A small maker of robot kits sells through hobby and school-supply dealers. Clubs and classes want a table-top robot that students build, then drive from a phone over Bluetooth. It is a small wheeled robot with a gripper at the front that takes hold of light objects and slides them over a table. Its works should stay in view from above, because showing them is half the lesson. Students write their own programs, so it carries an Arduino Uno R3 with the USB socket within reach and some pins free for their own sensors.

Dealers do the repairs. They want to change a worn wheel drive with hand tools, leaving the controller in place. They already stock two-cell balance chargers, and the robot must charge from these with its cells in.

It is used indoors on dry, flat tables. Children grab it by whatever stands up and knock the gripper against things.

| Need | Target or limit |
|---|---|
| Yearly volume | 200 |
| Size, leads included | 175 long, 150 wide, 130 mm high |
| Mass with cells | 450 g at most |
| Objects | 15 to 50 mm across, at least 20 mm tall, up to 60 g; slid, not lifted |
| Speed | 0.15 m/s or more |
| Supply | 7.4 V nominal, 2 h of mixed use |
| Charger plug | JST XH, three-pole, 8.4 V |
| Push backward on the main switch's mounting | 50 N |
| Sideways knock at a gripper tip | 20 N, no damage |
| Thumb push when fitting cells or boards | 40 N |
| Controller | 68.6 x 53.4 mm, four 3.2 mm holes |
| Parts cost | €90 a kit; dealers sell at about €200 |

---

**What the loads ask**

- Driving: at 450 g, rolling drag is about 0.05 × 4.4 N = 0.22 N. A 60 g object adds 0.5 × 0.59 N = 0.29 N.
- Knock: 20 N at 34 mm from a jaw's pivot is 0.68 N m.
- Switch: 50 N about 51 mm above the chassis is 2.5 N m. This load, not driving, sizes the front of the chassis.

**Fitting it into 175 mm**

*Wheels.* Two driven wheels and a ball caster, or four driven wheels. Four need two more motors and scrub sideways in every turn, which costs money and current. I take two wheels, 98 mm apart. The cells put the centre of mass an estimated 17 mm ahead of the axle, so the caster goes in front, 36.5 mm from it.

*Cells.* Two protected 18650 cells in a 77 x 41 x 20 holder. Laid flat, the holder takes 41 mm of length; on its long edge, 20 mm. The robot is 154 mm long as laid out, and the extra 21 mm would use up the whole limit. The holder stands, open side forward.

*Controller.* It lies on a deck 15 mm above the base. The space below takes the servo, upside down, with its bottom reaching through the deck.

**Closing two jaws from one servo**

| Option | Result |
|---|---|
| Toothed jaws, servo at the nose | Pivots 35 mm apart give a 17.5 mm pitch radius. The knock puts 0.68 N m / 17.5 mm = 39 N on a 3 mm wide sheet tooth: about 37 MPa at module 1, before any notch effect. The servo also adds weight in front. |
| Crank, slider and two links | Servo stays behind the cells; plain holes on brass bushes. Chosen. |

An 8 mm crank and 22 mm coupler move the slider 11.7 mm. The pads' tips go from 55 to under 0.5 mm apart.

At mid travel the servo's rated 0.06 N m gives 7.5 N at the slider. Each link carries 7.5 / (2 sin 24.7°) = 9 N, acting 6.5 mm from the jaw's pivot. That is 58 N mm, or 2.4 N at mid pad; about halfway from there to shut it is lowest, at about 2 N.

On a 50 mm object touched about 5 mm ahead of the pads' middle, the jaw flanks diverge by about 26° each, so holding needs a friction of 0.48; further back it needs more. Bare acrylic can't be relied on for that, so each jaw gets a rubber pad. At a friction of 0.6 and 2 N a side, the pull is 4 × (0.6 cos 26° − sin 26°) = 0.4 N, against 0.29 N of drag.

Sheet thickness strays by up to 0.3 mm. Every joint therefore has 0.4 mm of end play, set by a bush and not by feel.

**What each drive needs and has**

| Axis | Needs | Has |
|---|---|---|
| Each wheel | 0.51 N × 17 mm / 2 = 0.0043 N m | N20 gear motor: 0.03 N m rated, 0.12 stalled |
| Grip | 0.29 N of pull on the object: 0.06 × 0.29 / 0.4 = 0.044 N m | 0.06 N m rated, 0.18 stalled |

A 34 mm wheel at 100 rpm runs at 0.18 m/s. The gearbox's own shaft bearings carry 4.4 N × 19.5 / 36.5 / 2 = 1.2 N a wheel. The controller reads the servo's current and stops closing at 0.27 A, so the servo doesn't stall on an object.

**A switch that gets used as a handle**

Two 50 mm brass posts carry the switch plate. Each takes 25 N × 50 mm = 1.25 N m, about 80 MPa beside its thread, which brass stands. The base does not manage alone: on a strip 23 mm wide less two holes, 4 mm acrylic would see about 59 MPa, close to its strength. The slider guide, 9.1 mm of acetal, is therefore clamped beneath by the same screws. Its arms run back to the battery bracket's screws and brace the base.

**Making 200 without moulds**

A €6,000 chassis mould would add €30 to each kit in the first year, a third of the parts budget. Flat and bent sheet needs no tooling, and clear sheet shows the jaws and links at work.

| Pieces | Material | Process | What it asks of the shape |
|---|---|---|---|
| Base 4 mm; deck, jaws, links, coupler 3 mm | clear acrylic | laser; joints reamed | flat outlines, rounded corners, annealing |
| Motor mounts, battery bracket, switch plate | aluminium 5052-H32, 1.5 mm | laser; the first two bent | 1.5 mm inside radius |
| Slider | aluminium 6061-T6, 8 x 3 bar | sawn, reamed | drawn faces run as they are |
| Pivot, link and crank bushes | brass C360 | turned | round steps, through hole |
| Slider guide | acetal | milled | open channel, closed by the caster's flange |
| Jaw pads; insulating sheet | rubber; PP film | laser | flat |
| Shield, driver board | FR4 | etched, soldered | keyed sockets |

One jaw outline, turned over, serves both sides. Motors, wheels, servo, caster, cells, holder, switch, radio and controller are bought.

**Supply and leads**

I allow 0.1 A for the controller, 0.3 A for the motors and 0.2 A for gripper and radio. 2.5 Ah / 0.6 A gives about 4 h. With everything stalled and the cells down to 6 V, they give 1.0 A to the motors, about 0.8 A to the 5 V converter and 0.1 A to the controller. That is 1.9 A, so near the 2 A fuse that its rating when warm has to be worked out.

The switch cuts everything. The driver board hangs under the tail with the charging socket facing back. Only the two motors share a kind of plug there. The switch's leads and two of the battery's three run down the left side, servo and signal leads down the right, and a tie holds the switch's leads to a post. The shield brings the pins out in rows with 5 V and ground.

**Building and repairing it**

1. Servo into the base; then guide, cell holder and bracket.
2. With the base on its back: crank, right jaw, slider with its links, caster, left jaw.
3. Each drive as a unit of mount, motor and wheel, slid on sideways and held by two screws from below.
4. Driver board, deck, controller, shield and radio.
5. Cells, then the switch posts in front of them.

A drive comes off by its plug and two screws with the deck in place. To reach the servo, the controller comes off first, as it covers the deck's four screws, and then the deck.

**Check against the brief**

| Target | Verdict |
|---|---|
| Volume 200 | Met: no moulds or press tools |
| Size | Met: 154 long, about 131 wide over the leads, 113 high, against 175, 150 and 130 |
| Mass | Met: the pieces add up to about 390 g of the 450 allowed, over my first estimate of 340; brass posts and standoffs make up 40 g of it |
| Objects | Opening met, 55 mm; height met, jaws' top at 16.5 mm. The grip on 50 mm objects depends on pad friction and on where the pads touch: 2 mm behind their middle it takes tan 30.4° = 0.59 before any drag, so 0.6 fails. The flanks must diverge less, then be tested |
| Speed | Met: 0.18 m/s at the motors' 6 V rating, 0.17 under load, against 0.15 |
| Supply, 2 h | 7.4 V met; about 4 h by estimate, to be tested |
| Charger plug | Met: three-pole XH socket at the tail; charges with the cells in, switch off |
| Switch, 50 N | To be tested; base and guide have an estimated margin of 1.5, but the preload left in the posts' screws as the plastics creep must be worked out |
| Jaw tip, 20 N | Jaw and links met: about 5 MPa at the jaw's link hole, 105 N / 12 mm² = 9 MPa at a link's eye, threefold at the edges, against acrylic's 70. The servo gives way first, overloaded: not yet met; the horn must be sprung, and that tested |
| Thumb push, 40 N | Bracket relies on the deck's edge behind it; to be tested. For boards, the deck's bending under the controller's right standoffs, outside its posts, is still to be calculated |
| Controller | Met: four standoffs, three screws, as no head fits beside one header; the USB socket faces left, and eleven pins stay free |
| Drive change | Met: two screws and a plug, controller in place |
| Cost | Not costed, and to be priced against €90 before release; sheet parts, a shared jaw outline and bought drives serve it |

Trade-offs I accept, save where I name a change or a question:
- The gripper holds only under power.
- From above, the jaws, the links and the slider's front end show through the base; the guide, cells and controller hide the rest of the linkage. That falls short of the brief, and baring it all would mean a new layout: will the buyer accept that classes turn the robot over to see the crank and coupler?
- At mid travel, 20 N on one jaw asks 0.35 N m of a servo that stalls at 0.18. An outward knock ends with the slider's rear pin on the guide; an inward one, with the jaws meeting. The servo's rigid horn, which is the crank, must become a sprung one that yields somewhere between the grip's 0.06 N m and the servo's 0.18, over the jaws' whole stroke; the room it needs above the table and beside the right motor's terminals has to be worked out. The model below still has the rigid horn, and no kit should go out until that is changed.
- The servo's M2 nuts bear on the edges of open slots, so its screws take only 0.04 N m.
- The posts must come off to replace worn-out cells.
- The radio uses pins D0 and D1, which the USB link needs too, so it is unplugged while a program is loaded. It is an HC-06, which Android phones can use but iPhones can't: does that suit the buyer, or must it become a Bluetooth Low Energy module? It also stands 48 mm above the shield on four pins alone, so it needs a guard against grabbing, not drawn yet.

design.py (build123d, millimetres) builds the pieces and their assembly, and ends with product, the parts list, where each made piece names the folder of its shop programs. Its other words: bodies: what moves as one, the first standing still; joins: how the copies of a body hold; joints: a tree, each at 0 in the pose drawn; loops: pins that close a linkage; rolls: how it runs on the floor; cables: drawn only; order: each copy with the way it comes from, and how far; show: about six seconds of the product at work; along: threaded on before the wire is fixed; in_place: wound, tied or threaded where it sits; yearly: how many are made in a year; spec: the ratings, loads, sizes and flows of such a product; drives: what moves each axis; tools: tool points with their payload. Part 1 of 2:

FILE: design.py
"""A two-wheeled Bluetooth robot with clear acrylic mandibles.

The jaws point to -y; y = 0 is the back of the cell holder. "Left" is -x.
"""
import math

from build123d import *


# Stock and holes
ACRYLIC = 3  # extruded sheet, ISO 7823-2, which strays by 0.3 at most; annealed after cutting
ALUMINIUM = 1.5
BEND_R = 1.5
FILM = 0.5
PCB = 1.6
M2_HOLE = 2.2
M3_HOLE = 3.2
M3_WIDE_HOLE = 3.4
CLINCH_HOLE = 4.2  # M3 self-clinching nut
STANDOFF_AF = 5.5
PITCH = 2.54

# Base
BASE_Z = 22.5
BASE_T = 4
BASE_TOP = BASE_Z + BASE_T
BASE_HALF = 31.5
NOSE_HALF = 19
NOSE_Y = -51.5
CHEEK_Y = -37
TAIL_Y = 71
TAIL_CHAMFER = 4
TAIL_WINDOW_Y, TAIL_WINDOW_W, TAIL_WINDOW_L = 54, 24, 22  # airs the driver board
WING_LENGTH = 30
CORNER_R = 1.5

# Wheels and N20 gear motors
AXLE_Y = 21
WHEEL_D = 34
WHEEL_W = 7
RIM_D = 27
AXLE_Z = WHEEL_D / 2
MOTOR_X = 42  # face of the gearbox
WHEEL_X = MOTOR_X + 3.5  # inner face of the wheel
WING_X = MOTOR_X - BEND_R
MOTOR_W, MOTOR_H = 12, 10
GEARBOX_L, CAN_L = 9, 15
SHAFT_D, SHAFT_FLAT, SHAFT_L = 3, 2.5, 10
MOTOR_BOSS_D = 4
MOTOR_BOSS_HOLE, MOTOR_SCREW_HOLE = 4.2, 1.8  # face of an N20 gearbox
MOTOR_SCREWS = [-4.5, 4.5]
MOUNT_RISE = BASE_TOP - AXLE_Z
MOUNT_W = 29
MOUNT_FLANGE = 11.2
MOUNT_DROP = 6.5
MOUNT_TOE_W = 16
MOUNT_HOLES = [(-6.7, -10), (-6.7, 10)]
MOUNT_SCREWS = [(way * (MOTOR_X + x), AXLE_Y + y) for way in (-1, 1) for x, y in MOUNT_HOLES]

# Gripper: servo crank, coupler, slider, two links, two jaws
PIVOT_X, PIVOT_Y = 17.5, -46.5
PIVOTS = [(-PIVOT_X, PIVOT_Y), (PIVOT_X, PIVOT_Y)]
JAW_ARM, JAW_ARM_ANGLE = 10.5, 27
JAW_OUTLINE = [(-5.5, 6), (6.5, 6), (11, -5.5), (8.5, -34.5), (4, -36), (-3, -15), (-5.5, -5)]
JAW_ROOT_R, JAW_ELBOW_R, JAW_TIP_R = 5, 10, 1
JAW_PIN = (JAW_ARM * math.sin(math.radians(JAW_ARM_ANGLE)), -JAW_ARM * math.cos(math.radians(JAW_ARM_ANGLE)))
FLANK_TIP, FLANK_ROOT = (Vector(*corner, ACRYLIC / 2) for corner in JAW_OUTLINE[4:6])
PAD_L, PAD_T = 20, 1  # clear rubber on the jaw's inner edge
LINK_L = 24.5
LINK_W = 9
RELIEF_AT, RELIEF_R, RELIEF_DEPTH = 16.5, 6, 2  # lets the link pass the pivot bush
PIN_X, PIN_Y = PIVOT_X + JAW_PIN[0], PIVOT_Y + JAW_PIN[1]
LINK_ANGLE = math.degrees(math.acos(PIN_X / LINK_L))
CENTRE_Y = PIN_Y + LINK_L * math.sin(math.radians(LINK_ANGLE))
SLIDER_L, SLIDER_W = 49, 8  # drawn flat bar, as thick as the jaws
COUPLER_L, COUPLER_W, COUPLER_EYE = 22, 5, 8  # its waist passes the horn's screw
CRANK = 8
WRIST_Y = CENTRE_Y + SLIDER_L
SERVO_Y = WRIST_Y + COUPLER_L
GRIP_OPEN, GRIP_SHUT = 36, -57  # servo angles: the pads' tips stand 55 and 0.5 apart
JAW_Z = 13.5
JAW_TOP = JAW_Z + ACRYLIC

# Every joint of the gripper is a reamed hole on a brass bush, which its screw clamps fast to the other member
BORE, CRANK_BORE, RUN_PLAY = 5, 4, 0.05
END_PLAY = 0.4  # more than the sheet's thickness strays
JOURNAL_D, JOURNAL_L = BORE - RUN_PLAY, ACRYLIC + END_PLAY
BUSH_CHAMFER = 0.3
LINK_COLLAR_D, LINK_COLLAR_T, SPIGOT_L = 7.5, 0.5, 1.4
UPPER_END = JAW_TOP + LINK_COLLAR_T + JOURNAL_L
LOWER_END = JAW_Z - LINK_COLLAR_T - JOURNAL_L
UPPER_TOP = UPPER_END - END_PLAY / 2
LOWER_Z = LOWER_END + END_PLAY / 2
BUSH_D, BUSH_SEAT_D, BUSH_SEAT_T = 6.5, 8, 1.5
BUSH_Z = JAW_Z - END_PLAY / 2
BUSH_L = BASE_Z - BUSH_Z
CRANK_JOURNAL_D, CRANK_COLLAR_D = CRANK_BORE - RUN_PLAY, 6
PIVOT_CAP = 8

# Micro servo with metal gears; the ears' underside is its z = 0
SERVO_L, SERVO_W = 22.8, 12.2
SERVO_MID = -5.3
SERVO_UP, SERVO_DOWN = 6.8, 15.9
EARS_L, EAR_T, EAR_PITCH, EAR_HOLE = 32.3, 2.5, 27.8, 2
COLLAR_D, COLLAR_TOP = 11.6, 10.8
SPLINE_D, SPLINE_TOP, SPLINE_TEETH = 4.8, 13.8, 21
SERVO_Z = BASE_TOP + EAR_T
HORN_T, HORN_REACH, HORN_TOP = 1.5, 14, 15.2
HORN_Z = SERVO_Z - HORN_TOP
CRANK_BUSH_L = HORN_Z - LOWER_END
M2_WASHER_T = 0.3
SERVO_MID_Y = SERVO_Y + SERVO_MID
EAR_HOLES = [(CRANK, SERVO_MID_Y + way * EAR_PITCH / 2) for way in (-1, 1)]

# Switch mast: two posts and a plate; it guards the cells, and comes off only when they are worn out
POST_L = 50
POST_Y = -27
POSTS = [(-7, POST_Y), (7, POST_Y)]
POST_WASHER_D, POST_WASHER_T = 9, 0.8
POST_Z = BASE_TOP + POST_WASHER_T
PLATE_Z = POST_Z + POST_L
PLATE_W, PLATE_L, PLATE_R = 24, 19.5, 3
PLATE_Y = -31
SPARE_HOLES = [(-7.5, -36), (7.5, -36)]
SWITCH_Y = -33.5
SWITCH_D, SWITCH_BUSH = 6, 9
SWITCH_L, SWITCH_W, SWITCH_H = 13.2, 7.9, 9.7
LEVER_PIVOT, LEVER_L, LEVER_TILT = 6.9, 11, 12.5
SWITCH_TAGS = [-4.7, 0]
TIE_Z, TIE_BUNDLE, TIE_OFF, TIE_ANGLE = 56, 7.2, 0.5, 240  # ties the switch's leads to a flat of the left post

# Slider guide, caster and lamps
CHANNEL_W, CHANNEL_H = SLIDER_W + 0.1, ACRYLIC + 0.2
GUIDE_Z = JAW_Z - (CHANNEL_H - ACRYLIC) / 2
GUIDE_H = BASE_Z - GUIDE_Z
GUIDE_W = 23
GUIDE_FRONT, GUIDE_BACK = -37, -5  # the wrist pin's head stops on its back just past the open position
GUIDE_STEP_Y, GUIDE_LEDGE = -33, 3  # the upper link's end passes over the front ledge when the jaws are shut
GUIDE_R, GUIDE_INSIDE_R = 4, 4.5
ARM_ROOT_Y, ARM_KNEE_Y, ARM_FORK_X = -11, 7.5, 6
DOWELS = [(-8.5, -11), (8.5, -11)]
DOWEL_D, DOWEL_L, DOWEL_DEEP = 3, 8, 5
PRESS_HOLE = 2.9  # tight on a 3 mm dowel or LED
LEAD_WAY_W, LEAD_WAY_H = 4, 1.5
LAMP_Y = -5.5
LAMPS = [(-20, LAMP_Y), (20, LAMP_Y)]
CASTER_Y = -15.5
CASTER_SCREWS = [-8.5, 8.5]
CASTER_PILOT = 1.8
CASTER_FLANGE, CASTER_CUP_D, CASTER_LIP = 2, 12, 2.5
BALL_D = 9.5

# Cell holder and its bracket
HOLDER_L, HOLDER_W, HOLDER_H = 77, 41, 20
HOLDER_WALL, HOLDER_SIDE_H, SADDLE = 1.5, 16, 1
HOLDER_Z = BASE_TOP + HOLDER_W / 2
HOLDER_HOLES = [(-18, -10), (18, 10)]
HOLDER_HOLE = 3.8  # lets the holder settle on the base
SUNK_HEAD_D, SUNK_DEPTH = 5.6, 0.1
CELL_D, CELL_L, CELL_PITCH = 18.4, 68, 20  # 18650 with its protection board
CELL_AXIS = HOLDER_WALL + SADDLE + CELL_D / 2
CELL_PLUS = HOLDER_L / 2 - 2.6
TAP_X = HOLDER_L / 2 - HOLDER_WALL - 1.1
BRACKET_W, BRACKET_H = 48, 35.5
LUG_W, LUG_L = 9, 14
BRACKET_NOTCH = 5.5
LUG_HOLES = [(way * (BRACKET_W - LUG_W) / 2, 9.5) for way in (-1, 1)]

# Deck and insulating sheet
DECK_POST = 15
DECK_Z = BASE_TOP + DECK_POST
DECK_TOP = DECK_Z + ACRYLIC
DECK_HALF, DECK_REAR_HALF = 42, 22
DECK_FRONT = ALUMINIUM + 0.2  # backs the battery bracket when cells are pressed in
DECK_SHOULDER, DECK_REAR = 48, 62.5
FRONT_POSTS = [(-27.5, 9), (27.5, 9)]
REAR_POSTS = [(-18, 50), (18, 50)]
SHEET_OUTLINE = [(-31, 4), (42, 4), (42, 47), (21, 61.5), (-16.5, 61.5), (-41, 38), (-41, 16)]
SHEET_RELIEF, SHEET_RELIEF_WAYS = 8, (-90, 90, 0, 0)  # open slots: the Uno's standoffs seat on the deck itself

# Arduino Uno R3: outline, holes and header rows (first pin, count) from its lower left corner
UNO_X, UNO_Y = -28.6, 6
UNO_POST = 6
UNO_Z = DECK_TOP + UNO_POST
UNO_L, UNO_W = 68.6, 53.4
UNO_HOLES = [(13.97, 2.54), (15.24, 50.8), (66.04, 7.62), (66.04, 35.56)]
UNO_ROWS = [(27.94, 2.54, 8), (50.8, 2.54, 6), (45.72, 50.8, 8), (18.8, 50.8, 10)]
UNO_PINS = [(x + k * PITCH, y) for x, y, n in UNO_ROWS for k in range(n)]
UNO_POSTS = [(UNO_X + x, UNO_Y + y) for x, y in UNO_HOLES]
UNO_SCREWS = UNO_POSTS[:1] + UNO_POSTS[2:]  # no head fits beside the SCL pin: there the board only rests on its standoff
USB_X, USB_Y = -6.3, 38.1
JACK_X, JACK_Y, JACK_Z = -1.9, 7.6, PCB + 6.5
BARREL_D, BARREL_L = 5.5, 9  # DC plug 5.5 x 2.1
SOCKET_H, PIN, PIN_OUT, PIN_TAIL, PIN_HOLE = 8.5, 0.64, 6, 3, 1
PIN_GRIP = 0.62  # what holds a 0.64 mm square pin
JUMPER_H = 14
LEAD_D = 1.3

# Sensor shield, in the Uno's coordinates
SHIELD = 57
SHIELD_Z = UNO_Z + PCB + SOCKET_H + PITCH
SHIELD_TOP = SHIELD_Z + PCB
SHIELD_HOLES = UNO_HOLES[1:]
DIGITAL_AT, DIGITAL_COLUMNS = (38.6, 42), 14  # D13 to D0; signal row in front, then 5 V, then ground
ANALOGUE_AT, ANALOGUE_COLUMNS = (36.5, 18), 6
RADIO_AT, RADIO_PINS = (55, 18.5), 4
RADIO_W, RADIO_H = 16, 37
SERVO_PIN = 9
RIBBON_AT, RIBBON_POLES = (44, 34), 7  # keyed and latched socket for the driver's ribbon: D7 to D3, ground, 5 V
SHROUD_WALL, SHROUD_H = 1.2, 11.5

# Driver board, hung parts down under the tail
DRIVER_L, DRIVER_FRONT, DRIVER_BACK = 62, -14, 19
DRIVER_Y = 52
DRIVER_SPACER = 4
DRIVER_Z = BASE_Z - DRIVER_SPACER
DRIVER_HOLES = [(x, y - DRIVER_Y) for x, y in REAR_POSTS]
JST = {  # side entry: pitch, width beyond the outer pins, pins to mouth, pins to back, height, hole
    "ZH": (1.5, 3, 4.7, 1.3, 3.7, 0.7), "PH": (2, 3.9, 6.25, 1.35, 4.8, 0.75), "XH": (2.5, 4.9, 9.2, 2.3, 6.1, 0.95)}
ZH_DEEP, PH_DEEP, XH_DEEP = (sizes[2] for sizes in JST.values())
PH_X = DRIVER_L / 2 - PH_DEEP
SOCKETS = {  # x, y, turn, series, poles; only the two motors share a kind
    "battery": (PH_X, -9, 90, "PH", 3), "switch": (PH_X, 1, 90, "PH", 4), "charge": (25, DRIVER_BACK - XH_DEEP, 180, "XH", 3),
    "left motor": (18, DRIVER_FRONT + PH_DEEP, 0, "PH", 2), "right motor": (-18, DRIVER_FRONT + PH_DEEP, 0, "PH", 2),
    "lamps": (10.5, DRIVER_FRONT + ZH_DEEP, 0, "ZH", 2), "ribbon": (-PH_X, 3, -90, "PH", RIBBON_POLES),
}

UP = (Align.CENTER, Align.CENTER, Align.MIN)
DOWN = (Align.CENTER, Align.CENTER, Align.MAX)


def both_sides(half):
    """An outline from the corners of its right half."""
    return half + [(-x, y) for x, y in reversed(half)]


def grid(at, columns, rows=1):
    """Pin places of a header, row by row from the front left."""
    return [(at[0] + (c - (columns - 1) / 2) * PITCH, at[1] + (r - (rows - 1) / 2) * PITCH) for r in range(rows) for c in range(columns)]


def socket_pins(x, y, turn, series, poles):
    along = [(k - (poles - 1) / 2) * JST[series][0] for k in range(poles)]
    return [(x + s * math.cos(math.radians(turn)), y + s * math.sin(math.radians(turn))) for s in along]


# ---------------------------------------------------------------- laser-cut acrylic and film

def make_base():
    wing_front, wing_back = AXLE_Y - WING_LENGTH / 2, AXLE_Y + WING_LENGTH / 2
    with BuildPart() as base:
        with BuildSketch() as plan:
            Polygon(*both_sides([(NOSE_HALF, NOSE_Y), (BASE_HALF, CHEEK_Y), (BASE_HALF, wing_front), (WING_X, wing_front), (WING_X, wing_back), (BASE_HALF, wing_back),
                                 (BASE_HALF, TAIL_Y - TAIL_CHAMFER), (BASE_HALF - TAIL_CHAMFER, TAIL_Y)]), align=None)
            fillet(plan.vertices(), CORNER_R)
            with Locations((CRANK, SERVO_MID_Y)):  # servo window, open into its two screw holes
                RectangleRounded(SERVO_W + 0.5, SERVO_L + 0.5, 0.6, mode=Mode.SUBTRACT)
                SlotCenterToCenter(EAR_PITCH, M2_HOLE, rotation=90, mode=Mode.SUBTRACT)
            with Locations((0, TAIL_WINDOW_Y)):
                RectangleRounded(TAIL_WINDOW_W, TAIL_WINDOW_L, PLATE_R, mode=Mode.SUBTRACT)
        extrude(amount=BASE_T)
        with Locations(*PIVOTS, *DOWELS, *MOUNT_SCREWS):
            Hole(M3_HOLE / 2)
        with Locations(*POSTS, *LUG_HOLES, *FRONT_POSTS, *REAR_POSTS):
            Hole(M3_WIDE_HOLE / 2)
    return base.part


def make_deck():
    with BuildPart() as deck:
        with BuildSketch() as plan:
            Polygon(*both_sides([(DECK_HALF, DECK_FRONT), (DECK_HALF, DECK_SHOULDER), (DECK_REAR_HALF, DECK_REAR)]), align=None)
            fillet(plan.vertices(), CORNER_R)
            with Locations((CRANK, SERVO_MID_Y + 1)):  # clears the servo's bottom and its lead
                RectangleRounded(SERVO_W + 2, SERVO_L + 4, CORNER_R, mode=Mode.SUBTRACT)
        extrude(amount=ACRYLIC)
        with Locations(*FRONT_POSTS, *REAR_POSTS, *UNO_POSTS):
            Hole(M3_WIDE_HOLE / 2)
    return deck.part


def make_insulating_sheet():
    with BuildPart() as sheet:
        with BuildSketch() as plan:
            Polygon(*SHEET_OUTLINE, align=None)
            fillet(plan.vertices(), CORNER_R)
            with Locations((CRANK, SERVO_MID_Y)):  # clears the servo's bottom
                RectangleRounded(SERVO_W + 2, SERVO_L + 2, CORNER_R, mode=Mode.SUBTRACT)
            with Locations(*[Location(at, way) for at, way in zip(UNO_POSTS, SHEET_RELIEF_WAYS)]):
                with Locations((SHEET_RELIEF / 2, 0)):
                    SlotCenterToCenter(SHEET_RELIEF, SHEET_RELIEF, mode=Mode.SUBTRACT)
        extrude(amount=FILM)
        with Locations(*FRONT_POSTS, *REAR_POSTS):
            Hole(M3_WIDE_HOLE / 2)
    return sheet.part


def make_jaw():
    """The right jaw about its pivot; the left one is the same piece turned over."""
    with BuildPart() as jaw:
        with BuildSketch() as plan:
            Polygon(*reversed(JAW_OUTLINE), align=None)
            corners = plan.vertices().sort_by(Axis.Y)
            fillet(corners[:2], JAW_TIP_R)
            fillet(corners[2:5], JAW_ELBOW_R)
            fillet(corners[5:], JAW_ROOT_R)
        extrude(amount=ACRYLIC)
        with Locations((0, 0), JAW_PIN):
            Hole(BORE / 2)
    return jaw.part


def make_jaw_pad():
    with BuildPart() as pad:
        with BuildSketch():
            RectangleRounded(PAD_L, ACRYLIC, 0.5)
        extrude(amount=PAD_T)
    return pad.part


def make_link():
    with BuildPart() as link:
        with BuildSketch():
            with Locations((LINK_L / 2, 0)):
                SlotCenterToCenter(LINK_L, LINK_W)
            with Locations((RELIEF_AT, LINK_W / 2 - RELIEF_DEPTH + RELIEF_R)):
                Circle(RELIEF_R, mode=Mode.SUBTRACT)
        extrude(amount=ACRYLIC)
        with Locations((0, 0), (LINK_L, 0)):
            Hole(BORE / 2)
    return link.part


def make_coupler():
    with BuildPart() as coupler:
        with BuildSketch() as plan:
            Circle(LINK_W / 2)
            with Locations((0, COUPLER_L)):
                Circle(COUPLER_EYE / 2)
            Rectangle(COUPLER_W, COUPLER_L, align=(Align.CENTER, Align.MIN))
            fillet([v for v in plan.vertices() if math.isclose(abs(v.X), COUPLER_W / 2)], PLATE_R)
        extrude(amount=ACRYLIC)
        Hole(BORE / 2)
        with Locations((0, COUPLER_L)):
            Hole(CRANK_BORE / 2)
    return coupler.part


# ---------------------------------------------------------------- aluminium slider and brackets

def make_slider():
    with BuildPart() as slider:
        with Locations((0, SLIDER_L / 2)):
            Box(SLIDER_W, SLIDER_L + LINK_W, ACRYLIC, align=UP)
        with Locations((0, 0), (0, SLIDER_L)):
            Hole(BORE / 2)
    return slider.part


def make_motor_mount():
    """About the motor's axis at the gearbox's face: the flange lies on the base, the leg hangs past its edge."""
    with BuildPart() as mount:
        with BuildSketch(Plane.XZ) as section:
            Polygon((0, -MOUNT_DROP), (ALUMINIUM, -MOUNT_DROP), (ALUMINIUM, MOUNT_RISE + ALUMINIUM), (-MOUNT_FLANGE, MOUNT_RISE + ALUMINIUM),
                    (-MOUNT_FLANGE, MOUNT_RISE), (0, MOUNT_RISE), align=None)
            fillet(section.vertices().sort_by_distance((ALUMINIUM, MOUNT_RISE + ALUMINIUM, 0))[0], BEND_R + ALUMINIUM)
            fillet(section.vertices().sort_by_distance((0, MOUNT_RISE, 0))[0], BEND_R)
        extrude(amount=MOUNT_W / 2, both=True)
        chamfer(mount.edges().filter_by(Axis.X).group_by(Axis.Z)[0], (MOUNT_W - MOUNT_TOE_W) / 2)
        fillet(mount.edges().filter_by(Axis.Z).group_by(Axis.X)[0], CORNER_R)
        with Locations(*[(x, y, MOUNT_RISE) for x, y in MOUNT_HOLES]):
            Hole(CLINCH_HOLE / 2)
        with Locations(Plane.YZ):
            Hole(MOTOR_BOSS_HOLE / 2)
            with Locations(*[(y, 0) for y in MOTOR_SCREWS]):
                Hole(MOTOR_SCREW_HOLE / 2)
    return mount.part


def make_battery_bracket():
    """An upright behind the cell holder on two lugs"""
    with BuildPart() as bracket:
        with BuildSketch(Plane.YZ) as section:
            Polygon((0, 0), (LUG_L, 0), (LUG_L, ALUMINIUM), (ALUMINIUM, ALUMINIUM), (ALUMINIUM, BRACKET_H), (0, BRACKET_H), align=None)
            fillet(section.vertices().sort_by_distance((0, 0, 0))[0], BEND_R + ALUMINIUM)
            fillet(section.vertices().sort_by_distance((ALUMINIUM, ALUMINIUM, 0))[0], BEND_R)
        extrude(amount=BRACKET_W / 2, both=True)
        with BuildSketch(Plane.XZ):  # the servo stands between the lugs
            RectangleRounded(BRACKET_W - 2 * LUG_W, 2 * BRACKET_NOTCH, CORNER_R)
        extrude(amount=-LUG_L, mode=Mode.SUBTRACT)
        fillet(bracket.edges().filter_by(Axis.Y).group_by(Axis.Z)[-1], CORNER_R)
        fillet(bracket.edges().filter_by(Axis.Z).group_by(Axis.Y)[-1], CORNER_R)
        with Locations(*LUG_HOLES):
            Hole(CLINCH_HOLE / 2)
        with Locations(Plane.XZ):
            with Locations(*[(x, HOLDER_W / 2 + z) for x, z in HOLDER_HOLES]):
                Hole(HOLDER_HOLE / 2)
    return bracket.part


def make_switch_plate():
    with BuildPart() as plate:
        with BuildSketch():
            with Locations((0, PLATE_Y)):
                RectangleRounded(PLATE_W, PLATE_L, PLATE_R)
        extrude(amount=ALUMINIUM)
        with Locations(*POSTS, *SPARE_HOLES):
            Hole(M3_WIDE_HOLE / 2)
        with Locations((0, SWITCH_Y)):
            Hole(SWITCH_D / 2 + 0.1)  # M6 bush of a miniature toggle switch
    return plate.part


# ---------------------------------------------------------------- turned and milled pieces

def make_pivot_bush():
    """The pivot screw clamps its seat to the base; the jaw turns on its journal."""
    with BuildPart() as bush:
        Cylinder(JOURNAL_D / 2, JOURNAL_L, align=UP)
        with Locations((0, 0, JOURNAL_L)):
            Cylinder(BUSH_D / 2, BUSH_L - JOURNAL_L, align=UP)
        with Locations((0, 0, BUSH_L)):
            Cylinder(BUSH_SEAT_D / 2, BUSH_SEAT_T, align=DOWN)
        chamfer(bush.edges().group_by(Axis.Z)[0], BUSH_CHAMFER)
        Hole(M3_HOLE / 2)
    return bush.part


def make_link_bush():
    """The link turns on its journal; the spigot above the collar sits in the jaw or the slider."""
    with BuildPart() as bush:
        Cylinder(JOURNAL_D / 2, JOURNAL_L + LINK_COLLAR_T + SPIGOT_L, align=UP)
        chamfer(bush.edges().filter_by(GeomType.CIRCLE), BUSH_CHAMFER)
        with Locations((0, 0, JOURNAL_L)):
            Cylinder(LINK_COLLAR_D / 2, LINK_COLLAR_T, align=UP)
        Hole(M3_HOLE / 2)
    return bush.part


def make_crank_bush():
    """Tapped M2: the crank pin draws its collar against the horn, and the coupler turns on its journal."""
    with BuildPart() as bush:
        Cylinder(CRANK_JOURNAL_D / 2, JOURNAL_L, align=UP)
        with Locations((0, 0, JOURNAL_L)):
            Cylinder(CRANK_COLLAR_D / 2, CRANK_BUSH_L - JOURNAL_L, align=UP)
        chamfer(bush.edges().group_by(Axis.Z)[0], BUSH_CHAMFER)
        Hole(1)
    return bush.part


def guide_plan(side):
    """A block that forks into two arms under the battery bracket's lugs; side lists the corners from its front to the arm's outer edge as x, y, radius."""
    outer, inner = BRACKET_W / 2, BRACKET_W / 2 - LUG_W
    half = [*side, (outer, LUG_L, GUIDE_R), (inner, LUG_L, GUIDE_R), (inner, ARM_KNEE_Y, GUIDE_INSIDE_R), (ARM_FORK_X, GUIDE_BACK, GUIDE_INSIDE_R)]
    with BuildSketch() as plan:
        Polygon(*both_sides([(x, y) for x, y, r in half]), align=None)
        for x, y, r in half:
            fillet([plan.vertices().sort_by_distance((way * x, y, 0))[0] for way in (-1, 1)], r)
    return plan.sketch


def guide_sole():
    """The lower outline, with the front ledge and a ledge for each lamp."""
    return guide_plan([(GUIDE_W / 2, GUIDE_FRONT, CORNER_R), (GUIDE_W / 2, LAMP_Y - GUIDE_R, GUIDE_INSIDE_R), (BRACKET_W / 2, LAMP_Y - GUIDE_R, GUIDE_R)])


def guide_top():
    """The outline that lies against the base."""
    return guide_plan([(GUIDE_W / 2, GUIDE_STEP_Y, CORNER_R), (GUIDE_W / 2, ARM_ROOT_Y, GUIDE_INSIDE_R), (BRACKET_W / 2, ARM_KNEE_Y, GUIDE_R)])


def make_slider_guide():
    """The slider runs in its channel, which the caster's flange closes from below. Its arms brace the base from the mast to the battery bracket."""
    sole, top = guide_sole(), guide_top()
    with BuildPart() as guide:
        extrude(sole, amount=GUIDE_LEDGE)
        extrude(top, amount=GUIDE_H)
        with BuildSketch(Plane.XZ):
            Polygon(*both_sides([(CHANNEL_W / 2 + BUSH_CHAMFER, 0), (CHANNEL_W / 2, BUSH_CHAMFER), (CHANNEL_W / 2, CHANNEL_H)]), align=None)
        extrude(amount=-GUIDE_FRONT, mode=Mode.SUBTRACT)
        with Locations((0, LAMP_Y, GUIDE_H)):  # keeps the lamps' leads off the slider
            Box(BRACKET_W, LEAD_WAY_W, LEAD_WAY_H, align=DOWN, mode=Mode.SUBTRACT)
        with Locations(*[(x, y, GUIDE_H) for x, y in DOWELS]):
            Hole(PRESS_HOLE / 2, DOWEL_DEEP)
        with Locations(*POSTS, *LUG_HOLES):
            Hole(M3_WIDE_HOLE / 2)
        with Locations(*[(x, CASTER_Y) for x in CASTER_SCREWS]):
            Hole(CASTER_PILOT / 2)
        with Locations(*LAMPS):
            Hole(PRESS_HOLE / 2)
    return guide.part


# ---------------------------------------------------------------- circuit boards

def make_shield():
    with BuildPart() as shield:
        with BuildSketch():
            with Locations((UNO_L - SHIELD / 2, UNO_W - SHIELD / 2)):
                RectangleRounded(SHIELD, SHIELD, 1)
        extrude(amount=PCB)
        with Locations(*SHIELD_HOLES):
            Hole(M3_HOLE / 2)
        with BuildSketch():
            with Locations(*UNO_PINS, *grid(DIGITAL_AT, DIGITAL_COLUMNS, 3), *grid(ANALOGUE_AT, ANALOGUE_COLUMNS, 3), *grid(RADIO_AT, RADIO_PINS), *grid(RIBBON_AT, RIBBON_POLES)):
                Circle(PIN_HOLE / 2)
        extrude(amount=PCB, mode=Mode.SUBTRACT)
    return shield.part


def make_driver_board():
    with BuildPart() as board:
        with BuildSketch():
            with Locations((0, (DRIVER_FRONT + DRIVER_BACK) / 2)):
                RectangleRounded(DRIVER_L, DRIVER_BACK - DRIVER_FRONT, 2)
        extrude(amount=PCB)
        with Locations(*DRIVER_HOLES):
            Hole(M3_HOLE / 2)
        for x, y, turn, series, poles in SOCKETS.values():
            with Locations(*socket_pins(x, y, turn, series, poles)):
                Hole(JST[series][-1] / 2)
    return board.part


# ---------------------------------------------------------------- bought: drives

def make_gear_motor():
    with BuildPart() as motor:
        Box(MOTOR_W, MOTOR_H, 1.5, align=DOWN)
        with Locations((0, 0, 1 - GEARBOX_L)):
            Box(MOTOR_W, MOTOR_H, 1, align=DOWN)
        with Locations((4.9, -3.9, -0.5), (-4.9, 3.9, -0.5)):  # posts between the gearbox's plates
            Cylinder(1, GEARBOX_L - 1, align=DOWN)
        with Locations((-1.8, -1.8, 0.8 - GEARBOX_L)):  # middle gears
            Cylinder(2.9, 3.2, align=UP)
        Cylinder(MOTOR_BOSS_D / 2, 0.8, align=UP)
        Cylinder(SHAFT_D / 2 + 0.03, 4, mode=Mode.SUBTRACT)
        with Locations(*[(x, 0) for x in MOTOR_SCREWS]):
            Cylinder(0.8, 4, mode=Mode.SUBTRACT)
        with BuildSketch(Plane.XY.offset(-GEARBOX_L)):
            Circle(MOTOR_W / 2)
            Rectangle(MOTOR_W + 1, MOTOR_H, mode=Mode.INTERSECT)
        extrude(amount=-CAN_L)
        with Locations((0, 0, -GEARBOX_L - CAN_L)):
            Cylinder(2.5, 1, align=DOWN)
            with Locations((-4, 0), (4, 0)):  # terminals
                Box(0.4, 1.8, 3, align=DOWN)
    return motor.part


def make_motor_shaft():
    with BuildPart() as shaft:
        with Locations((0, 0, -4.5)):
            Cylinder(SHAFT_D / 2, SHAFT_L + 4.5, align=UP)
        with Locations((0, SHAFT_FLAT, 1)):
            Box(SHAFT_D, SHAFT_D, SHAFT_L, align=UP, mode=Mode.SUBTRACT)
        with BuildSketch(Plane.XY.offset(-4.5)):  # last gear
            Circle(3.3)
            with PolarLocations(3.5, 22):
                Rectangle(0.9, 0.5)
        extrude(amount=2.8)
    return shaft.part


def make_wheel_hub():
    with BuildPart() as hub:
        Cylinder(RIM_D / 2, WHEEL_W, align=UP)
        with BuildSketch(Plane.XY.offset(WHEEL_W)):
            Circle(RIM_D / 2 - 1.5)
            Circle(3.5, mode=Mode.SUBTRACT)
            with PolarLocations(RIM_D / 4, 5):  # spokes
                Rectangle(RIM_D / 2, 2, mode=Mode.SUBTRACT)
        extrude(amount=1.5 - WHEEL_W, mode=Mode.SUBTRACT)
        with BuildSketch():  # D bore, tight on the N20's shaft
            Circle(SHAFT_D / 2 - 0.02)
            with Locations((0, SHAFT_FLAT)):
                Rectangle(SHAFT_D, SHAFT_D, mode=Mode.SUBTRACT)
        extrude(amount=WHEEL_W, mode=Mode.SUBTRACT)
    return hub.part


def make_tyre():
    with BuildPart() as tyre:
        Cylinder(WHEEL_D / 2, WHEEL_W, align=UP)
        fillet(tyre.edges().filter_by(GeomType.CIRCLE), 1)
        Hole(RIM_D / 2)
        with Locations((0, 0, 0), (0, 0, WHEEL_W)):  # tread notches in both shoulders
            with PolarLocations(WHEEL_D / 2, 24, start_angle=7.5):
                Box(1.6, 1.2, 4.4, mode=Mode.SUBTRACT)
    return tyre.part


def make_servo_case():
    with BuildPart() as case:
        with BuildSketch(Plane.XY.offset(-SERVO_DOWN)):
            with Locations((SERVO_MID, 0)):
                RectangleRounded(SERVO_L, SERVO_W, 0.6)
        extrude(amount=SERVO_UP + SERVO_DOWN)
        with BuildSketch(Plane.XY.offset(3.6), Plane.XY.offset(-10.2)):  # seams between lid, middle and floor
            with Locations((SERVO_MID, 0)):
                Rectangle(SERVO_L + 1, SERVO_W + 1)
                Rectangle(SERVO_L - 0.5, SERVO_W - 0.5, mode=Mode.SUBTRACT)
        extrude(amount=0.25, mode=Mode.SUBTRACT)
        with BuildSketch():
            with Locations((SERVO_MID, 0)):
                RectangleRounded(EARS_L, SERVO_W, 1)
                with GridLocations(EAR_PITCH, 0, 2, 1):
                    Circle(EAR_HOLE / 2, mode=Mode.SUBTRACT)
        extrude(amount=EAR_T)
        with BuildSketch(Plane.XY.offset(SERVO_UP)):
            Circle(COLLAR_D / 2)
            with Locations((-6.6, 0)):
                Circle(2.8)
        extrude(amount=COLLAR_TOP - SERVO_UP)
        with Locations((0, 0, COLLAR_TOP)):
            Hole(SPLINE_D / 2 + 0.05, 2)
        with Locations((SERVO_MID + SERVO_L / 2, 0, 4 - SERVO_DOWN)):  # where the lead comes out
            Box(3, 3.9, 1.7, mode=Mode.SUBTRACT)
    return case.part


def spline():
    with BuildSketch() as teeth:
        Circle(SPLINE_D / 2)
        with PolarLocations(SPLINE_D / 2, SPLINE_TEETH):
            Rectangle(0.48, 0.3, mode=Mode.SUBTRACT)
    return teeth.sketch


def make_servo_output():
    with BuildPart() as output:
        with Locations((0, 0, COLLAR_TOP - 2)):
            Cylinder(SPLINE_D / 2, 2.4, align=UP)
        extrude(Pos(0, 0, SPLINE_TOP) * spline(), amount=COLLAR_TOP - SPLINE_TOP)
        with BuildSketch(Plane.XZ):  # lead-in for the horn
            with Locations((SPLINE_D / 2, SPLINE_TOP)):
                RegularPolygon(0.4, 4)
        revolve(axis=Axis.Z, mode=Mode.SUBTRACT)
        with Locations((0, 0, SPLINE_TOP)):
            Hole(1, 4.5)
    return output.part


def make_servo_horn():
    """Its arm points to -y in the servo's coordinates; one of its holes is drilled out for the M2 crank pin."""
    with BuildPart() as horn:
        with Locations((0, 0, HORN_TOP)):
            Cylinder(SPLINE_D / 2 + 1.2, HORN_TOP - COLLAR_TOP - 0.5, align=DOWN)
        with BuildSketch(Plane.XY.offset(HORN_TOP)):
            Polygon((-3.4, 0), (-2, 2 - HORN_REACH), (2, 2 - HORN_REACH), (3.4, 0), align=None)
            with Locations((0, 2 - HORN_REACH)):
                Circle(2)
        extrude(amount=-HORN_T)
        extrude(Pos(0, 0, SPLINE_TOP) * spline(), amount=COLLAR_TOP - SPLINE_TOP, mode=Mode.SUBTRACT)
        Hole(M2_HOLE / 2)
        with Locations((0, -CRANK)):
            Hole(1.05)
        with Locations((0, -CRANK - 2.3), (0, -CRANK - 4.3)):
            Hole(0.5)
    return horn.part


def make_caster_cup():
    with BuildPart() as cup:
        with BuildSketch(Plane.XY.offset(GUIDE_Z)):
            RectangleRounded(GUIDE_W, CASTER_CUP_D + 1, 4)
        extrude(amount=-CASTER_FLANGE)
        with Locations((0, 0, CASTER_LIP)):
            Cylinder(CASTER_CUP_D / 2, GUIDE_Z - CASTER_LIP, align=UP)
        chamfer(cup.edges().group_by(Axis.Z)[0], 0.8)
        with Locations((0, 0, BALL_D / 2)):
            Sphere(BALL_D / 2 + 0.05, mode=Mode.SUBTRACT)
        with Locations(*[(x, 0) for x in CASTER_SCREWS]):
            Hole(1.2)
    return cup.part


def make_caster_ball():
    with BuildPart() as ball:
        Sphere(BALL_D / 2)
    return ball.part


# ---------------------------------------------------------------- bought: supply

def make_holder_tray():
    with BuildPart() as tray:
        with BuildSketch():
            RectangleRounded(HOLDER_L, HOLDER_W, 1)
        extrude(amount=HOLDER_H)
        with Locations((0, 0, HOLDER_WALL)):
            Box(HOLDER_L - 2 * HOLDER_WALL, HOLDER_W - 2.2, HOLDER_H, align=UP, mode=Mode.SUBTRACT)
            Box(HOLDER_L - 2 * HOLDER_WALL, 1.2, 10, align=UP)  # rib between the cells
            with GridLocations(54, 0, 2, 1):  # saddles keep the cells off the screws
                Box(2, HOLDER_W, SADDLE, align=UP)
        with BuildSketch(Plane.XZ):  # the long walls are lower than the ends
            with Locations((0, HOLDER_SIDE_H + HOLDER_H / 2)):
                RectangleRounded(HOLDER_L - 5, HOLDER_H, 2)
        extrude(amount=HOLDER_W, both=True, mode=Mode.SUBTRACT)
        with BuildSketch(Plane.YZ):  # the cells snap in behind a lip on each long wall
            with Locations((HOLDER_W / 2 - 1.1, HOLDER_SIDE_H)):
                Polygon((0.2, 0), (0, 0), (-0.7, -0.9), (0, -2.6), (0.2, -2.6), align=None)
            mirror(about=Plane.YZ)
        extrude(amount=10, both=True)
        with Locations(*[(x, y, HOLDER_WALL) for x, y in HOLDER_HOLES]):
            CounterSinkHole(M3_HOLE / 2, SUNK_HEAD_D / 2 + SUNK_DEPTH, counter_sink_angle=90)
        with Locations(Plane.YZ.offset(HOLDER_WALL - HOLDER_L / 2)):  # ways out for the two end leads
            with Locations((-CELL_PITCH / 2, HOLDER_H - 2), (CELL_PITCH / 2, HOLDER_WALL + 1.5)):
                Hole(1, HOLDER_WALL)
        with Locations((TAP_X, -CELL_PITCH / 2, HOLDER_WALL)):  # and for the middle lead
            Hole(1, HOLDER_WALL)
    return tray.part


def make_holder_contacts():
    fitted = HOLDER_L / 2 - 2 + CELL_PLUS - CELL_L  # the springs, 8 long when free, press on the cells' minus ends
    coil = Helix(pitch=fitted / 3, height=fitted, radius=5.5, cone_angle=-18)
    with BuildPart() as spring:
        with BuildSketch(Plane(coil @ 0, z_dir=coil % 0)):
            Circle(0.35)
        sweep(path=coil, is_frenet=True)
    with BuildPart() as contacts:
        with Locations((0, 0, CELL_AXIS)):
            with GridLocations(HOLDER_L - 2 * HOLDER_WALL - 0.4, CELL_PITCH, 2, 2):
                Box(0.4, 14, 12)
            with Locations((HOLDER_L / 2 - HOLDER_WALL - 0.2, 0, 3)):  # strap that puts the cells in series
                Box(0.4, CELL_PITCH, 4)
            with Locations(*[Location((way * (CELL_PLUS + 0.5), way * CELL_PITCH / 2, 0), (0, 90, 0)) for way in (-1, 1)]):
                Cylinder(3, 1)
            with Locations(*[Location((way * (2 - HOLDER_L / 2), way * CELL_PITCH / 2, 0), (0, 90 * way, 0)) for way in (-1, 1)]):
                add(spring.part)
    return contacts.part


def make_cell():
    with BuildPart() as cell:
        Cylinder(CELL_D / 2, CELL_L - 1.2, align=UP)
        fillet(cell.edges().filter_by(GeomType.CIRCLE), 0.5)
        Cylinder(3.3, CELL_L, align=UP)
    return cell.part


def make_switch_bush():
    with BuildPart() as bush:
        Box(SWITCH_L, SWITCH_W, SWITCH_H - 1.5, align=DOWN)  # steel frame, folded down over the case's ends
        with Locations((0, 0, -0.6)):
            Box(SWITCH_L - 0.8, SWITCH_W, SWITCH_H, align=DOWN, mode=Mode.SUBTRACT)
        Cylinder(SWITCH_D / 2, SWITCH_BUSH, align=UP)
        chamfer(bush.edges().group_by(Axis.Z)[-1], 0.4)
        with Locations((0, 0, LEVER_PIVOT - 2.4)):
            Cylinder(2.2, SWITCH_BUSH, align=UP, mode=Mode.SUBTRACT)
    return bush.part


def make_switch_case():
    with BuildPart() as case:
        with Locations((0, 0, -0.6)):
            Box(SWITCH_L - 0.8, SWITCH_W - 0.4, SWITCH_H - 0.6, align=DOWN)
        chamfer(case.edges().group_by(Axis.Z)[0], 0.5)
    return case.part


def make_switch_lever():
    with BuildPart() as lever:
        with Locations(Location((0, 0, LEVER_PIVOT), (0, -LEVER_TILT, 0))):
            Sphere(2.15)
            Cone(1, 1.45, LEVER_L, align=UP)
            with Locations((0, 0, LEVER_L)):
                Sphere(1.5)
    return lever.part


def make_switch_terminals():
    with BuildPart() as terminals:
        with Locations(*[(x, 0, -SWITCH_H) for x in SWITCH_TAGS]):
            Box(0.8, 2, 4.2, align=DOWN)
        with Locations(Location((0, 0, -SWITCH_H - 2.7), (0, 90, 0))):
            Hole(0.6)
    return terminals.part


def make_dc_plug_grip():
    with BuildPart() as grip:
        with BuildSketch(Plane.XZ):
            Polygon((0, 0), (4, 0), (4.7, 1), (4.7, 19), (3.4, 22), (2.4, 33), (0, 33), align=None)
        revolve(axis=Axis.Z)
        with BuildSketch(*[Plane.XY.offset(z) for z in (24, 26.5, 29)]):  # ribs of the bend relief
            Circle(4)
            Circle(2.2, mode=Mode.SUBTRACT)
        extrude(amount=0.9, mode=Mode.SUBTRACT)
    return grip.part


def make_dc_plug_barrel():
    with BuildPart() as barrel:
        Cylinder(BARREL_D / 2, BARREL_L + 1, align=DOWN)
        Hole(1.05)
    return barrel.part


def make_lamp():
    with BuildPart() as lamp:
        Cylinder(1.5, 5.15, align=UP)
        fillet(lamp.edges().group_by(Axis.Z)[-1], 1.4)
        Cylinder(1.9, 1, align=UP)
        with GridLocations(PITCH, 0, 2, 1):
            Box(0.5, 0.5, 4, align=DOWN)
    return lamp.part


# ---------------------------------------------------------------- bought: controller, radio, connectors

def make_uno_board():
    with BuildPart() as board:
        with BuildSketch():
            Polygon((0, 0), (66, 0), (66, 2.5), (UNO_L, 5.1), (UNO_L, 37.8), (66, 40.4), (66, 51.8), (64.5, UNO_W), (0, UNO_W), align=None)
        extrude(amount=PCB)
        with Locations(*UNO_HOLES):
            Hole(M3_HOLE / 2)
    return board.part


def make_uno_usb():
    with BuildPart() as usb:
        with Locations((USB_X + 8, USB_Y, PCB)):
            Box(16, 12, 11, align=UP)
        fillet(usb.edges().filter_by(Axis.X).group_by(Axis.Z)[-1], 0.6)
        with BuildSketch(Plane.YZ.offset(USB_X)) as mouth:  # USB type B
            with Locations((USB_Y, PCB + 5.5)):
                Rectangle(8.5, 7.8)
                chamfer(mouth.vertices().group_by(Axis.Y)[-1], 1.5)
                Rectangle(5.6, 3.2, mode=Mode.SUBTRACT)
        extrude(amount=9, mode=Mode.SUBTRACT)
    return usb.part


def make_uno_jack():
    with BuildPart() as jack:
        with Locations((JACK_X + 1.75, JACK_Y, PCB)):
            Box(3.5, 9, 11, align=UP)
        with BuildSketch(Plane.YZ.offset(JACK_X)):
            with Locations((JACK_Y, JACK_Z)):
                Circle(4)
                Rectangle(8, JACK_Z - PCB, align=(Align.CENTER, Align.MAX))
        extrude(amount=12.8)
        with BuildSketch(Plane.YZ.offset(JACK_X)):
            with Locations((JACK_Y, JACK_Z)):
                Circle(BARREL_D / 2)
                Circle(1, mode=Mode.SUBTRACT)
        extrude(amount=BARREL_L, mode=Mode.SUBTRACT)
    return jack.part


def make_uno_headers():
    with BuildPart() as headers:
        for x, y, n in UNO_ROWS:
            with Locations((x + (n - 1) * PITCH / 2, y, PCB)):
                Box(n * PITCH, PITCH, SOCKET_H, align=UP)
        with BuildSketch(Plane.XY.offset(PCB + SOCKET_H)):
            with Locations(*UNO_PINS):
                Rectangle(PIN_GRIP, PIN_GRIP)
        extrude(amount=-PIN_OUT - 0.5, mode=Mode.SUBTRACT)
    return headers.part


def make_uno_chips():
    with BuildPart() as chips:
        for x, y, length, width, height in ((46.5, 16.5, 35.5, 10, 4), (46.5, 16.5, 35, 7, 7.5),  # ATmega328P in its socket
                                            (20, 34.5, 5, 5, 1), (7.5, 17.5, 3.5, 6.5, 1.8), (21.5, 3, 4.5, 2.6, 2.2),  # USB chip, regulator, diode
                                            (4.5, 27, 3.2, 4.5, 1), (11, 26, 3, 3, 1), (64.9, 28, 5, 7.6, 2.5)):  # fuse, comparator, ICSP header
            with Locations((x, y, PCB)):
                Box(length, width, height, align=UP)
    return chips.part


def make_uno_cans():
    with BuildPart() as cans:
        with Locations((18, 9.5, PCB), (25, 9.5, PCB)):  # electrolytic capacitors
            Cylinder(3.1, 5.5, align=UP)
        with BuildSketch(Plane.XY.offset(PCB)):  # crystal
            with Locations((19.5, 26)):
                SlotOverall(11, 4.5)
        extrude(amount=3.5)
        with Locations((6, 49, PCB)):  # reset button
            Box(6, 6, 2.5, align=UP)
            Cylinder(1.5, 3.5, align=UP)
    return cans.part


def make_header_pins(places):
    with BuildPart() as pins:
        with BuildSketch(Plane.XY.offset(-PIN_TAIL)):
            with Locations(*places):
                Rectangle(PIN, PIN)
        extrude(amount=PIN_TAIL + PITCH + PIN_OUT)
    return pins.part


def make_header_bar(places):
    with BuildPart() as bar:
        with BuildSketch():
            with Locations(*places):
                Rectangle(PITCH + 0.02, PITCH + 0.02)
                Rectangle(PIN_GRIP, PIN_GRIP, mode=Mode.SUBTRACT)
        extrude(amount=PITCH)
    return bar.part


def make_jumper_plug(poles):
    """Crimp housing for 0.64 mm square pins at 2.54 mm pitch."""
    with BuildPart() as plug:
        Box(poles * PITCH, PITCH - 0.04, JUMPER_H, align=UP)
        with GridLocations(PITCH, 0, poles, 1):
            Box(PIN_GRIP, PIN_GRIP, PIN_OUT + 0.5, align=UP, mode=Mode.SUBTRACT)
            with Locations((0, 0, JUMPER_H)):  # wire entries
                Box(1.8, 1.8, 3, align=DOWN, mode=Mode.SUBTRACT)
            with Locations((0, -PITCH / 2, 7)):  # latch windows
                Box(1.4, 0.8, 2.5, align=UP, mode=Mode.SUBTRACT)
    return plug.part


def make_ribbon_socket():
    """Shrouded header: the plug's latch fits only the slot in its front wall."""
    pins = make_header_pins(grid((0, 0), RIBBON_POLES))
    with BuildPart() as socket:
        Box(RIBBON_POLES * PITCH + 2 * SHROUD_WALL, PITCH + 2 * SHROUD_WALL, SHROUD_H, align=UP)
        with Locations((0, -PITCH, 0)):  # hood over the latch
            Box(8, 3, SHROUD_H, align=UP)
        with Locations((0, 0, PITCH)):
            Box(RIBBON_POLES * PITCH + 0.2, PITCH + 0.2, SHROUD_H, align=UP, mode=Mode.SUBTRACT)
            with Locations((0, -PITCH / 2)):
                Box(5.6, 3.6, SHROUD_H, align=UP, mode=Mode.SUBTRACT)
        chamfer(socket.faces().sort_by(Axis.Z)[-1].inner_wires()[0].edges(), 0.4)
        with Locations((0, -PITCH, 7)):  # the latch's window
            Box(3.4, 3, 1.6, align=UP, mode=Mode.SUBTRACT)
        add(pins)
    return socket.part


def make_ribbon_plug():
    housing = make_jumper_plug(RIBBON_POLES)
    with BuildPart() as plug:
        add(housing)
        with BuildSketch(Plane.YZ):  # latch: a sprung arm with a nose
            with Locations((-PITCH / 2, 0)):
                Polygon((0.3, 0.5), (0.3, 2), (-0.9, 2), (-0.9, 13), (-1.7, 13), (-1.7, 0.5), align=None)
        extrude(amount=2.6, both=True)
        with BuildSketch(Plane.YZ):
            with Locations((-PITCH / 2, 0)):
                Polygon((-1.7, 4.5), (-1.7, 6), (-2.3, 6), align=None)
        extrude(amount=1.5, both=True)
    return plug.part


def make_radio_socket():
    with BuildPart() as socket:
        Box(RADIO_PINS * PITCH, PITCH, SOCKET_H, align=UP)
        with GridLocations(PITCH, 0, RADIO_PINS, 1):
            Box(PIN_GRIP, PIN_GRIP, SOCKET_H, align=UP, mode=Mode.SUBTRACT)
    return socket.part


def make_radio_contacts():
    with BuildPart() as contacts:
        with Locations((0, 0, SOCKET_H - PIN_OUT)):
            with GridLocations(PITCH, 0, RADIO_PINS, 1):
                Box(PIN, PIN, SOCKET_H - PIN_OUT + PIN_TAIL, align=DOWN)
    return contacts.part


def make_radio_pins():
    """The radio's pieces stand on the mouth of its socket."""
    with BuildPart() as pins:
        with GridLocations(PITCH, 0, RADIO_PINS, 1):
            with Locations((0, 0, -PIN_OUT)):
                Box(PIN, PIN, PIN_OUT + 5.5, align=UP)
            with Locations((0, PITCH / 4, 5.5 - PIN)):
                Box(PIN, PITCH / 2, PIN, align=UP)
    return pins.part


def make_radio_carrier():
    with BuildPart() as carrier:
        with Locations((0, PITCH / 2 + PCB / 2, PITCH)):
            Box(RADIO_W, PCB, RADIO_H, align=UP)
    return carrier.part


def make_radio_core():
    with BuildPart() as core:
        with Locations((0, PITCH / 2 - 0.4, PITCH + RADIO_H - 0.5)):
            Box(13, 0.8, 27, align=DOWN)
            with Locations((0, -0.9, -8)):  # radio chip
                Box(6.5, 1, 6.5, align=DOWN)
            with Locations((0, -0.9, -16.5)):  # flash memory
                Box(8, 1, 7, align=DOWN)
            with Locations((4.8, -0.8, -9)):  # crystal
                Box(2.2, 0.8, 3.2, align=DOWN)
    return core.part


def make_radio_aerial():
    with BuildPart() as aerial:
        with BuildSketch(Plane.XZ.offset(0.8 - PITCH / 2)):
            with Locations((0, PITCH + RADIO_H - 4)):
                Rectangle(11, 4.5)
                for way in (-1, 1):
                    with Locations((way * 0.6, way * 0.7)):
                        with GridLocations(2.4, 0, 4, 1):
                            Rectangle(0.6, 4.5, mode=Mode.SUBTRACT)
        extrude(amount=0.1)
    return aerial.part


def make_radio_light():
    with BuildPart() as light:
        with Locations((1.5 - RADIO_W / 2, PITCH / 2 - 0.5, PITCH + 6.5)):
            Box(1.6, 1, 2.4)
    return light.part


def make_jst_socket(series, poles):
    """Side-entry socket with its mouth toward -y and a keyway in its roof."""
    pitch, ends, deep, back, height, hole = JST[series]
    row = (poles - 1) * pitch
    with BuildPart() as socket:
        with Locations((0, (back - deep) / 2)):
            Box(row + ends, deep + back, height, align=UP)
        with Locations((0, -0.6 * deep, 0.7)):
            Box(row + ends - 1.2, 0.8 * deep, height - 1.4, align=UP, mode=Mode.SUBTRACT)
            Box(row - 0.5, 0.8 * deep, height, align=UP, mode=Mode.SUBTRACT)
        with GridLocations(pitch, 0, poles, 1):
            Cylinder(0.4 * hole, PIN_TAIL, align=DOWN)
    return socket.part


def make_jst_plug(series, poles):
    pitch, ends, deep, _, height, _ = JST[series]
    row = (poles - 1) * pitch
    with BuildPart() as plug:
        with Locations((0, -0.6 * deep, 0.7)):
            Box(row + ends - 1.16, 0.8 * deep, height - 1.4, align=UP)  # tight in the socket
            Box(row - 0.7, 0.8 * deep, height - 0.8, align=UP)  # key
        with Locations((0, -deep - 0.9, 0.3)):
            Box(row + ends - 0.2, 1.8, height - 0.6, align=UP)
        with Locations((0, -deep - 1.8, height / 2)):
            with GridLocations(pitch, 0, poles, 1):  # wire entries
                Box(0.75 * pitch, 3, 1.6, mode=Mode.SUBTRACT)
    return plug.part


# ---------------------------------------------------------------- bought: fasteners

PAN_HEADS = {1.6: (3.2, 1.3), 2: (4, 1.6), 2.2: (4.2, 1.8), 3: (5.6, 2.4)}
NUTS = {2: (4, 1.6), 3: (5.5, 2.4), 6: (8, 2)}
FLANGE_HEAD_D, FLANGE_HEAD_H = 6.9, 1.65
FLANGE_NUT_D, FLANGE_NUT_H = 8, 3.7


def make_pan_screw(d, length, pointed=False):
    head_d, head_h = PAN_HEADS[d]
    with BuildPart() as screw:
        Cylinder(head_d / 2, head_h, align=UP)
        fillet(screw.edges().group_by(Axis.Z)[-1], head_h / 2)
        with Locations((0, 0, head_h)):  # cross recess
            Box(d, d / 4, head_h / 2, align=DOWN, mode=Mode.SUBTRACT)
            Box(d / 4, d, head_h / 2, align=DOWN, mode=Mode.SUBTRACT)
        Cylinder(d / 2, length, align=DOWN)
        chamfer(screw.edges().group_by(Axis.Z)[0], d * (0.4 if pointed else 0.12))
    return screw.part

def make_flange_screw(length):
    """M3 button head with a flange, ISO 7380-2: it needs no washer, and passes under the base."""
    with BuildPart() as screw:
        with BuildSketch(Plane.XZ):
            with BuildLine():
                Polyline((1.3, FLANGE_HEAD_H), (0, FLANGE_HEAD_H), (0, 0), (FLANGE_HEAD_D / 2, 0), (FLANGE_HEAD_D / 2, 0.6), (2.6, 0.7))
                RadiusArc((2.6, 0.7), (1.3, FLANGE_HEAD_H), -3)
            make_face()
        revolve(axis=Axis.Z)
        Cylinder(1.5, length, align=DOWN)
        chamfer(screw.edges().group_by(Axis.Z)[0], 0.35)
        with BuildSketch(Plane.XY.offset(FLANGE_HEAD_H)):
            RegularPolygon(1, 6, major_radius=False)
        extrude(amount=-1.1, mode=Mode.SUBTRACT)
    return screw.part


def make_countersunk_screw():
    with BuildPart() as screw:
        Cone(1.5, SUNK_HEAD_D / 2, SUNK_HEAD_D / 2 - 1.5, align=DOWN)
        Cylinder(1.5, 6, align=DOWN)
        Box(SUNK_HEAD_D, 0.8, 0.7, align=DOWN, mode=Mode.SUBTRACT)  # slot
    return screw.part


def hexagon(across, height):
    """A hexagon with turned ends and flats across x."""
    with BuildPart() as bar:
        Cylinder(0.59 * across, height, align=UP)
        chamfer(bar.edges().filter_by(GeomType.CIRCLE), 0.08 * across)
        with BuildSketch():
            RegularPolygon(across / 2, 6, major_radius=False, rotation=30)
        extrude(amount=height, mode=Mode.INTERSECT)
    return bar.part


def make_nut(d):
    with BuildPart() as nut:
        add(hexagon(*NUTS[d]))
        Hole(d / 2)
    return nut.part


def make_flange_nut():
    with BuildPart() as nut:
        add(hexagon(NUTS[3][0], FLANGE_NUT_H))
        Cylinder(FLANGE_NUT_D / 2, 0.8, align=UP)
        Hole(1.5)
    return nut.part


def make_clinch_nut():
    with BuildPart() as nut:
        Cylinder(3.15, 1.5, align=UP)
        Cylinder(CLINCH_HOLE / 2, 0.9, align=DOWN)
        Hole(1.5)
    return nut.part


def make_dowel():
    with BuildPart() as dowel:
        Cylinder(DOWEL_D / 2, DOWEL_L, align=UP)
        chamfer(dowel.edges().filter_by(GeomType.CIRCLE), 0.3)
    return dowel.part


def make_washer(bore, outside, thick):
    with BuildPart() as washer:
        Cylinder(outside / 2, thick, align=UP)
        Hole(bore / 2)
    return washer.part


def make_standoff(length, deep):
    with BuildPart() as standoff:
        add(hexagon(STANDOFF_AF, length))
        with Locations((0, 0, 0), (0, 0, length - deep)):
            Cylinder(1.5, deep, align=UP, mode=Mode.SUBTRACT)
    return standoff.part


def make_cable_tie():
    with BuildPart() as tie:
        Cylinder(TIE_BUNDLE / 2 + 1, 2.5)
        with Locations((0, TIE_BUNDLE / 2 + 1.9)):  # head
            Box(5, 3.6, 4.7)
        Hole(TIE_BUNDLE / 2)
    return tie.part


def make_stud_standoff():
    with BuildPart() as standoff:
        add(hexagon(STANDOFF_AF, UNO_POST))
        with Locations((0, 0, UNO_POST)):
            Hole(1.5, 4.5)
        Cylinder(1.175, 0.75, align=DOWN)  # undercut
        with Locations((0, 0, -0.75)):
            Cylinder(1.5, 5.25, align=DOWN)
        chamfer(standoff.edges().group_by(Axis.Z)[0], 0.3)
    return standoff.part


# ---------------------------------------------------------------- places

def under(x, y, z):
    """Upside down."""
    return Location((x, y, z), (0, 180, 0))


def digital_x(pin):
    return DIGITAL_AT[0] + ((DIGITAL_COLUMNS - 1) / 2 - pin) * PITCH


SIDES = [Location((0, AXLE_Y, 0), (0, 0, turn)) for turn in (180, 0)]  # left, right
AT_MOTORS = [side * Location(Plane((MOTOR_X, 0, AXLE_Z), x_dir=(0, 1, 0), z_dir=(1, 0, 0))) for side in SIDES]
AT_SERVO = Location(Plane((CRANK, SERVO_Y, SERVO_Z), x_dir=(0, 1, 0), z_dir=(0, 0, -1)))
AT_HOLDER = Location((0, 0, HOLDER_Z), (90, 0, 0))
AT_SWITCH = Location((0, SWITCH_Y, PLATE_Z), (0, 0, 90))
AT_TIE = Location((*POSTS[0], TIE_Z), (0, 0, TIE_ANGLE))
AT_UNO = Location((UNO_X, UNO_Y, UNO_Z))
AT_DC_PLUG = AT_UNO * Location((JACK_X - 1, JACK_Y, JACK_Z), (0, -90, 0))
AT_SHIELD = Location((UNO_X, UNO_Y, SHIELD_Z))
ON_SHIELD = Location((UNO_X, UNO_Y, SHIELD_TOP))
AT_RADIO = ON_SHIELD * Location((*RADIO_AT, SOCKET_H))
AT_SERVO_PLUG = ON_SHIELD * Location((digital_x(SERVO_PIN), DIGITAL_AT[1], PITCH), (0, 0, -90))
AT_RIBBON_PLUG = ON_SHIELD * Location((*RIBBON_AT, PITCH))
AT_DRIVER = under(0, DRIVER_Y, DRIVER_Z)
AT_SOCKET = {name: AT_DRIVER * Location((x, y, PCB), (0, 0, turn)) for name, (x, y, turn, *kind) in SOCKETS.items()}
AT_LAMPS = [under(x, y, GUIDE_Z + GUIDE_LEDGE + 1) * Rotation(0, 0, 90) for x, y in LAMPS]
AT_JAWS = [under(-PIVOT_X, PIVOT_Y, JAW_TOP), Location((PIVOT_X, PIVOT_Y, JAW_Z))]
ON_FLANK = Location(Plane((FLANK_TIP + FLANK_ROOT) / 2, x_dir=FLANK_TIP - FLANK_ROOT, z_dir=(FLANK_TIP - FLANK_ROOT).cross(Vector(0, 0, 1))))

if __name__ == "__main__":
    jaw, link, bush, mount, cell, lamp = make_jaw(), make_link(), make_pivot_bush(), make_motor_mount(), make_cell(), make_lamp()
    motor, shaft, hub, tyre = make_gear_motor(), make_motor_shaft(), make_wheel_hub(), make_tyre()
    pad, link_bush, dowel = make_jaw_pad(), make_link_bush(), make_dowel()
    m3 = {length: make_pan_screw(3, length) for length in (5, 8, 10, 14, 20)}
    flanged = {length: make_flange_screw(length) for length in (8, 12, 16, 20)}
    servo_screw, tapping_screw, motor_screw, countersunk = make_pan_screw(2, 10), make_pan_screw(2.2, 9.5, True), make_pan_screw(1.6, 3), make_countersunk_screw()
    m2_nut, m3_nut, flange_nut, clinch_nut = make_nut(2), make_nut(3), make_flange_nut(), make_clinch_nut()
    washer, spacer = make_washer(M3_HOLE, POST_WASHER_D, POST_WASHER_T), make_washer(M3_HOLE, 6, DRIVER_SPACER)
    post, deck_post, pivot_cap, uno_post = make_standoff(POST_L, 8), make_standoff(DECK_POST, DECK_POST / 2), make_standoff(PIVOT_CAP, PIVOT_CAP / 2), make_stud_standoff()
    socket = {name: make_jst_socket(*sizes[3:]) for name, sizes in SOCKETS.items()}
    plug = {name: make_jst_plug(*sizes[3:]) for name, sizes in SOCKETS.items()}
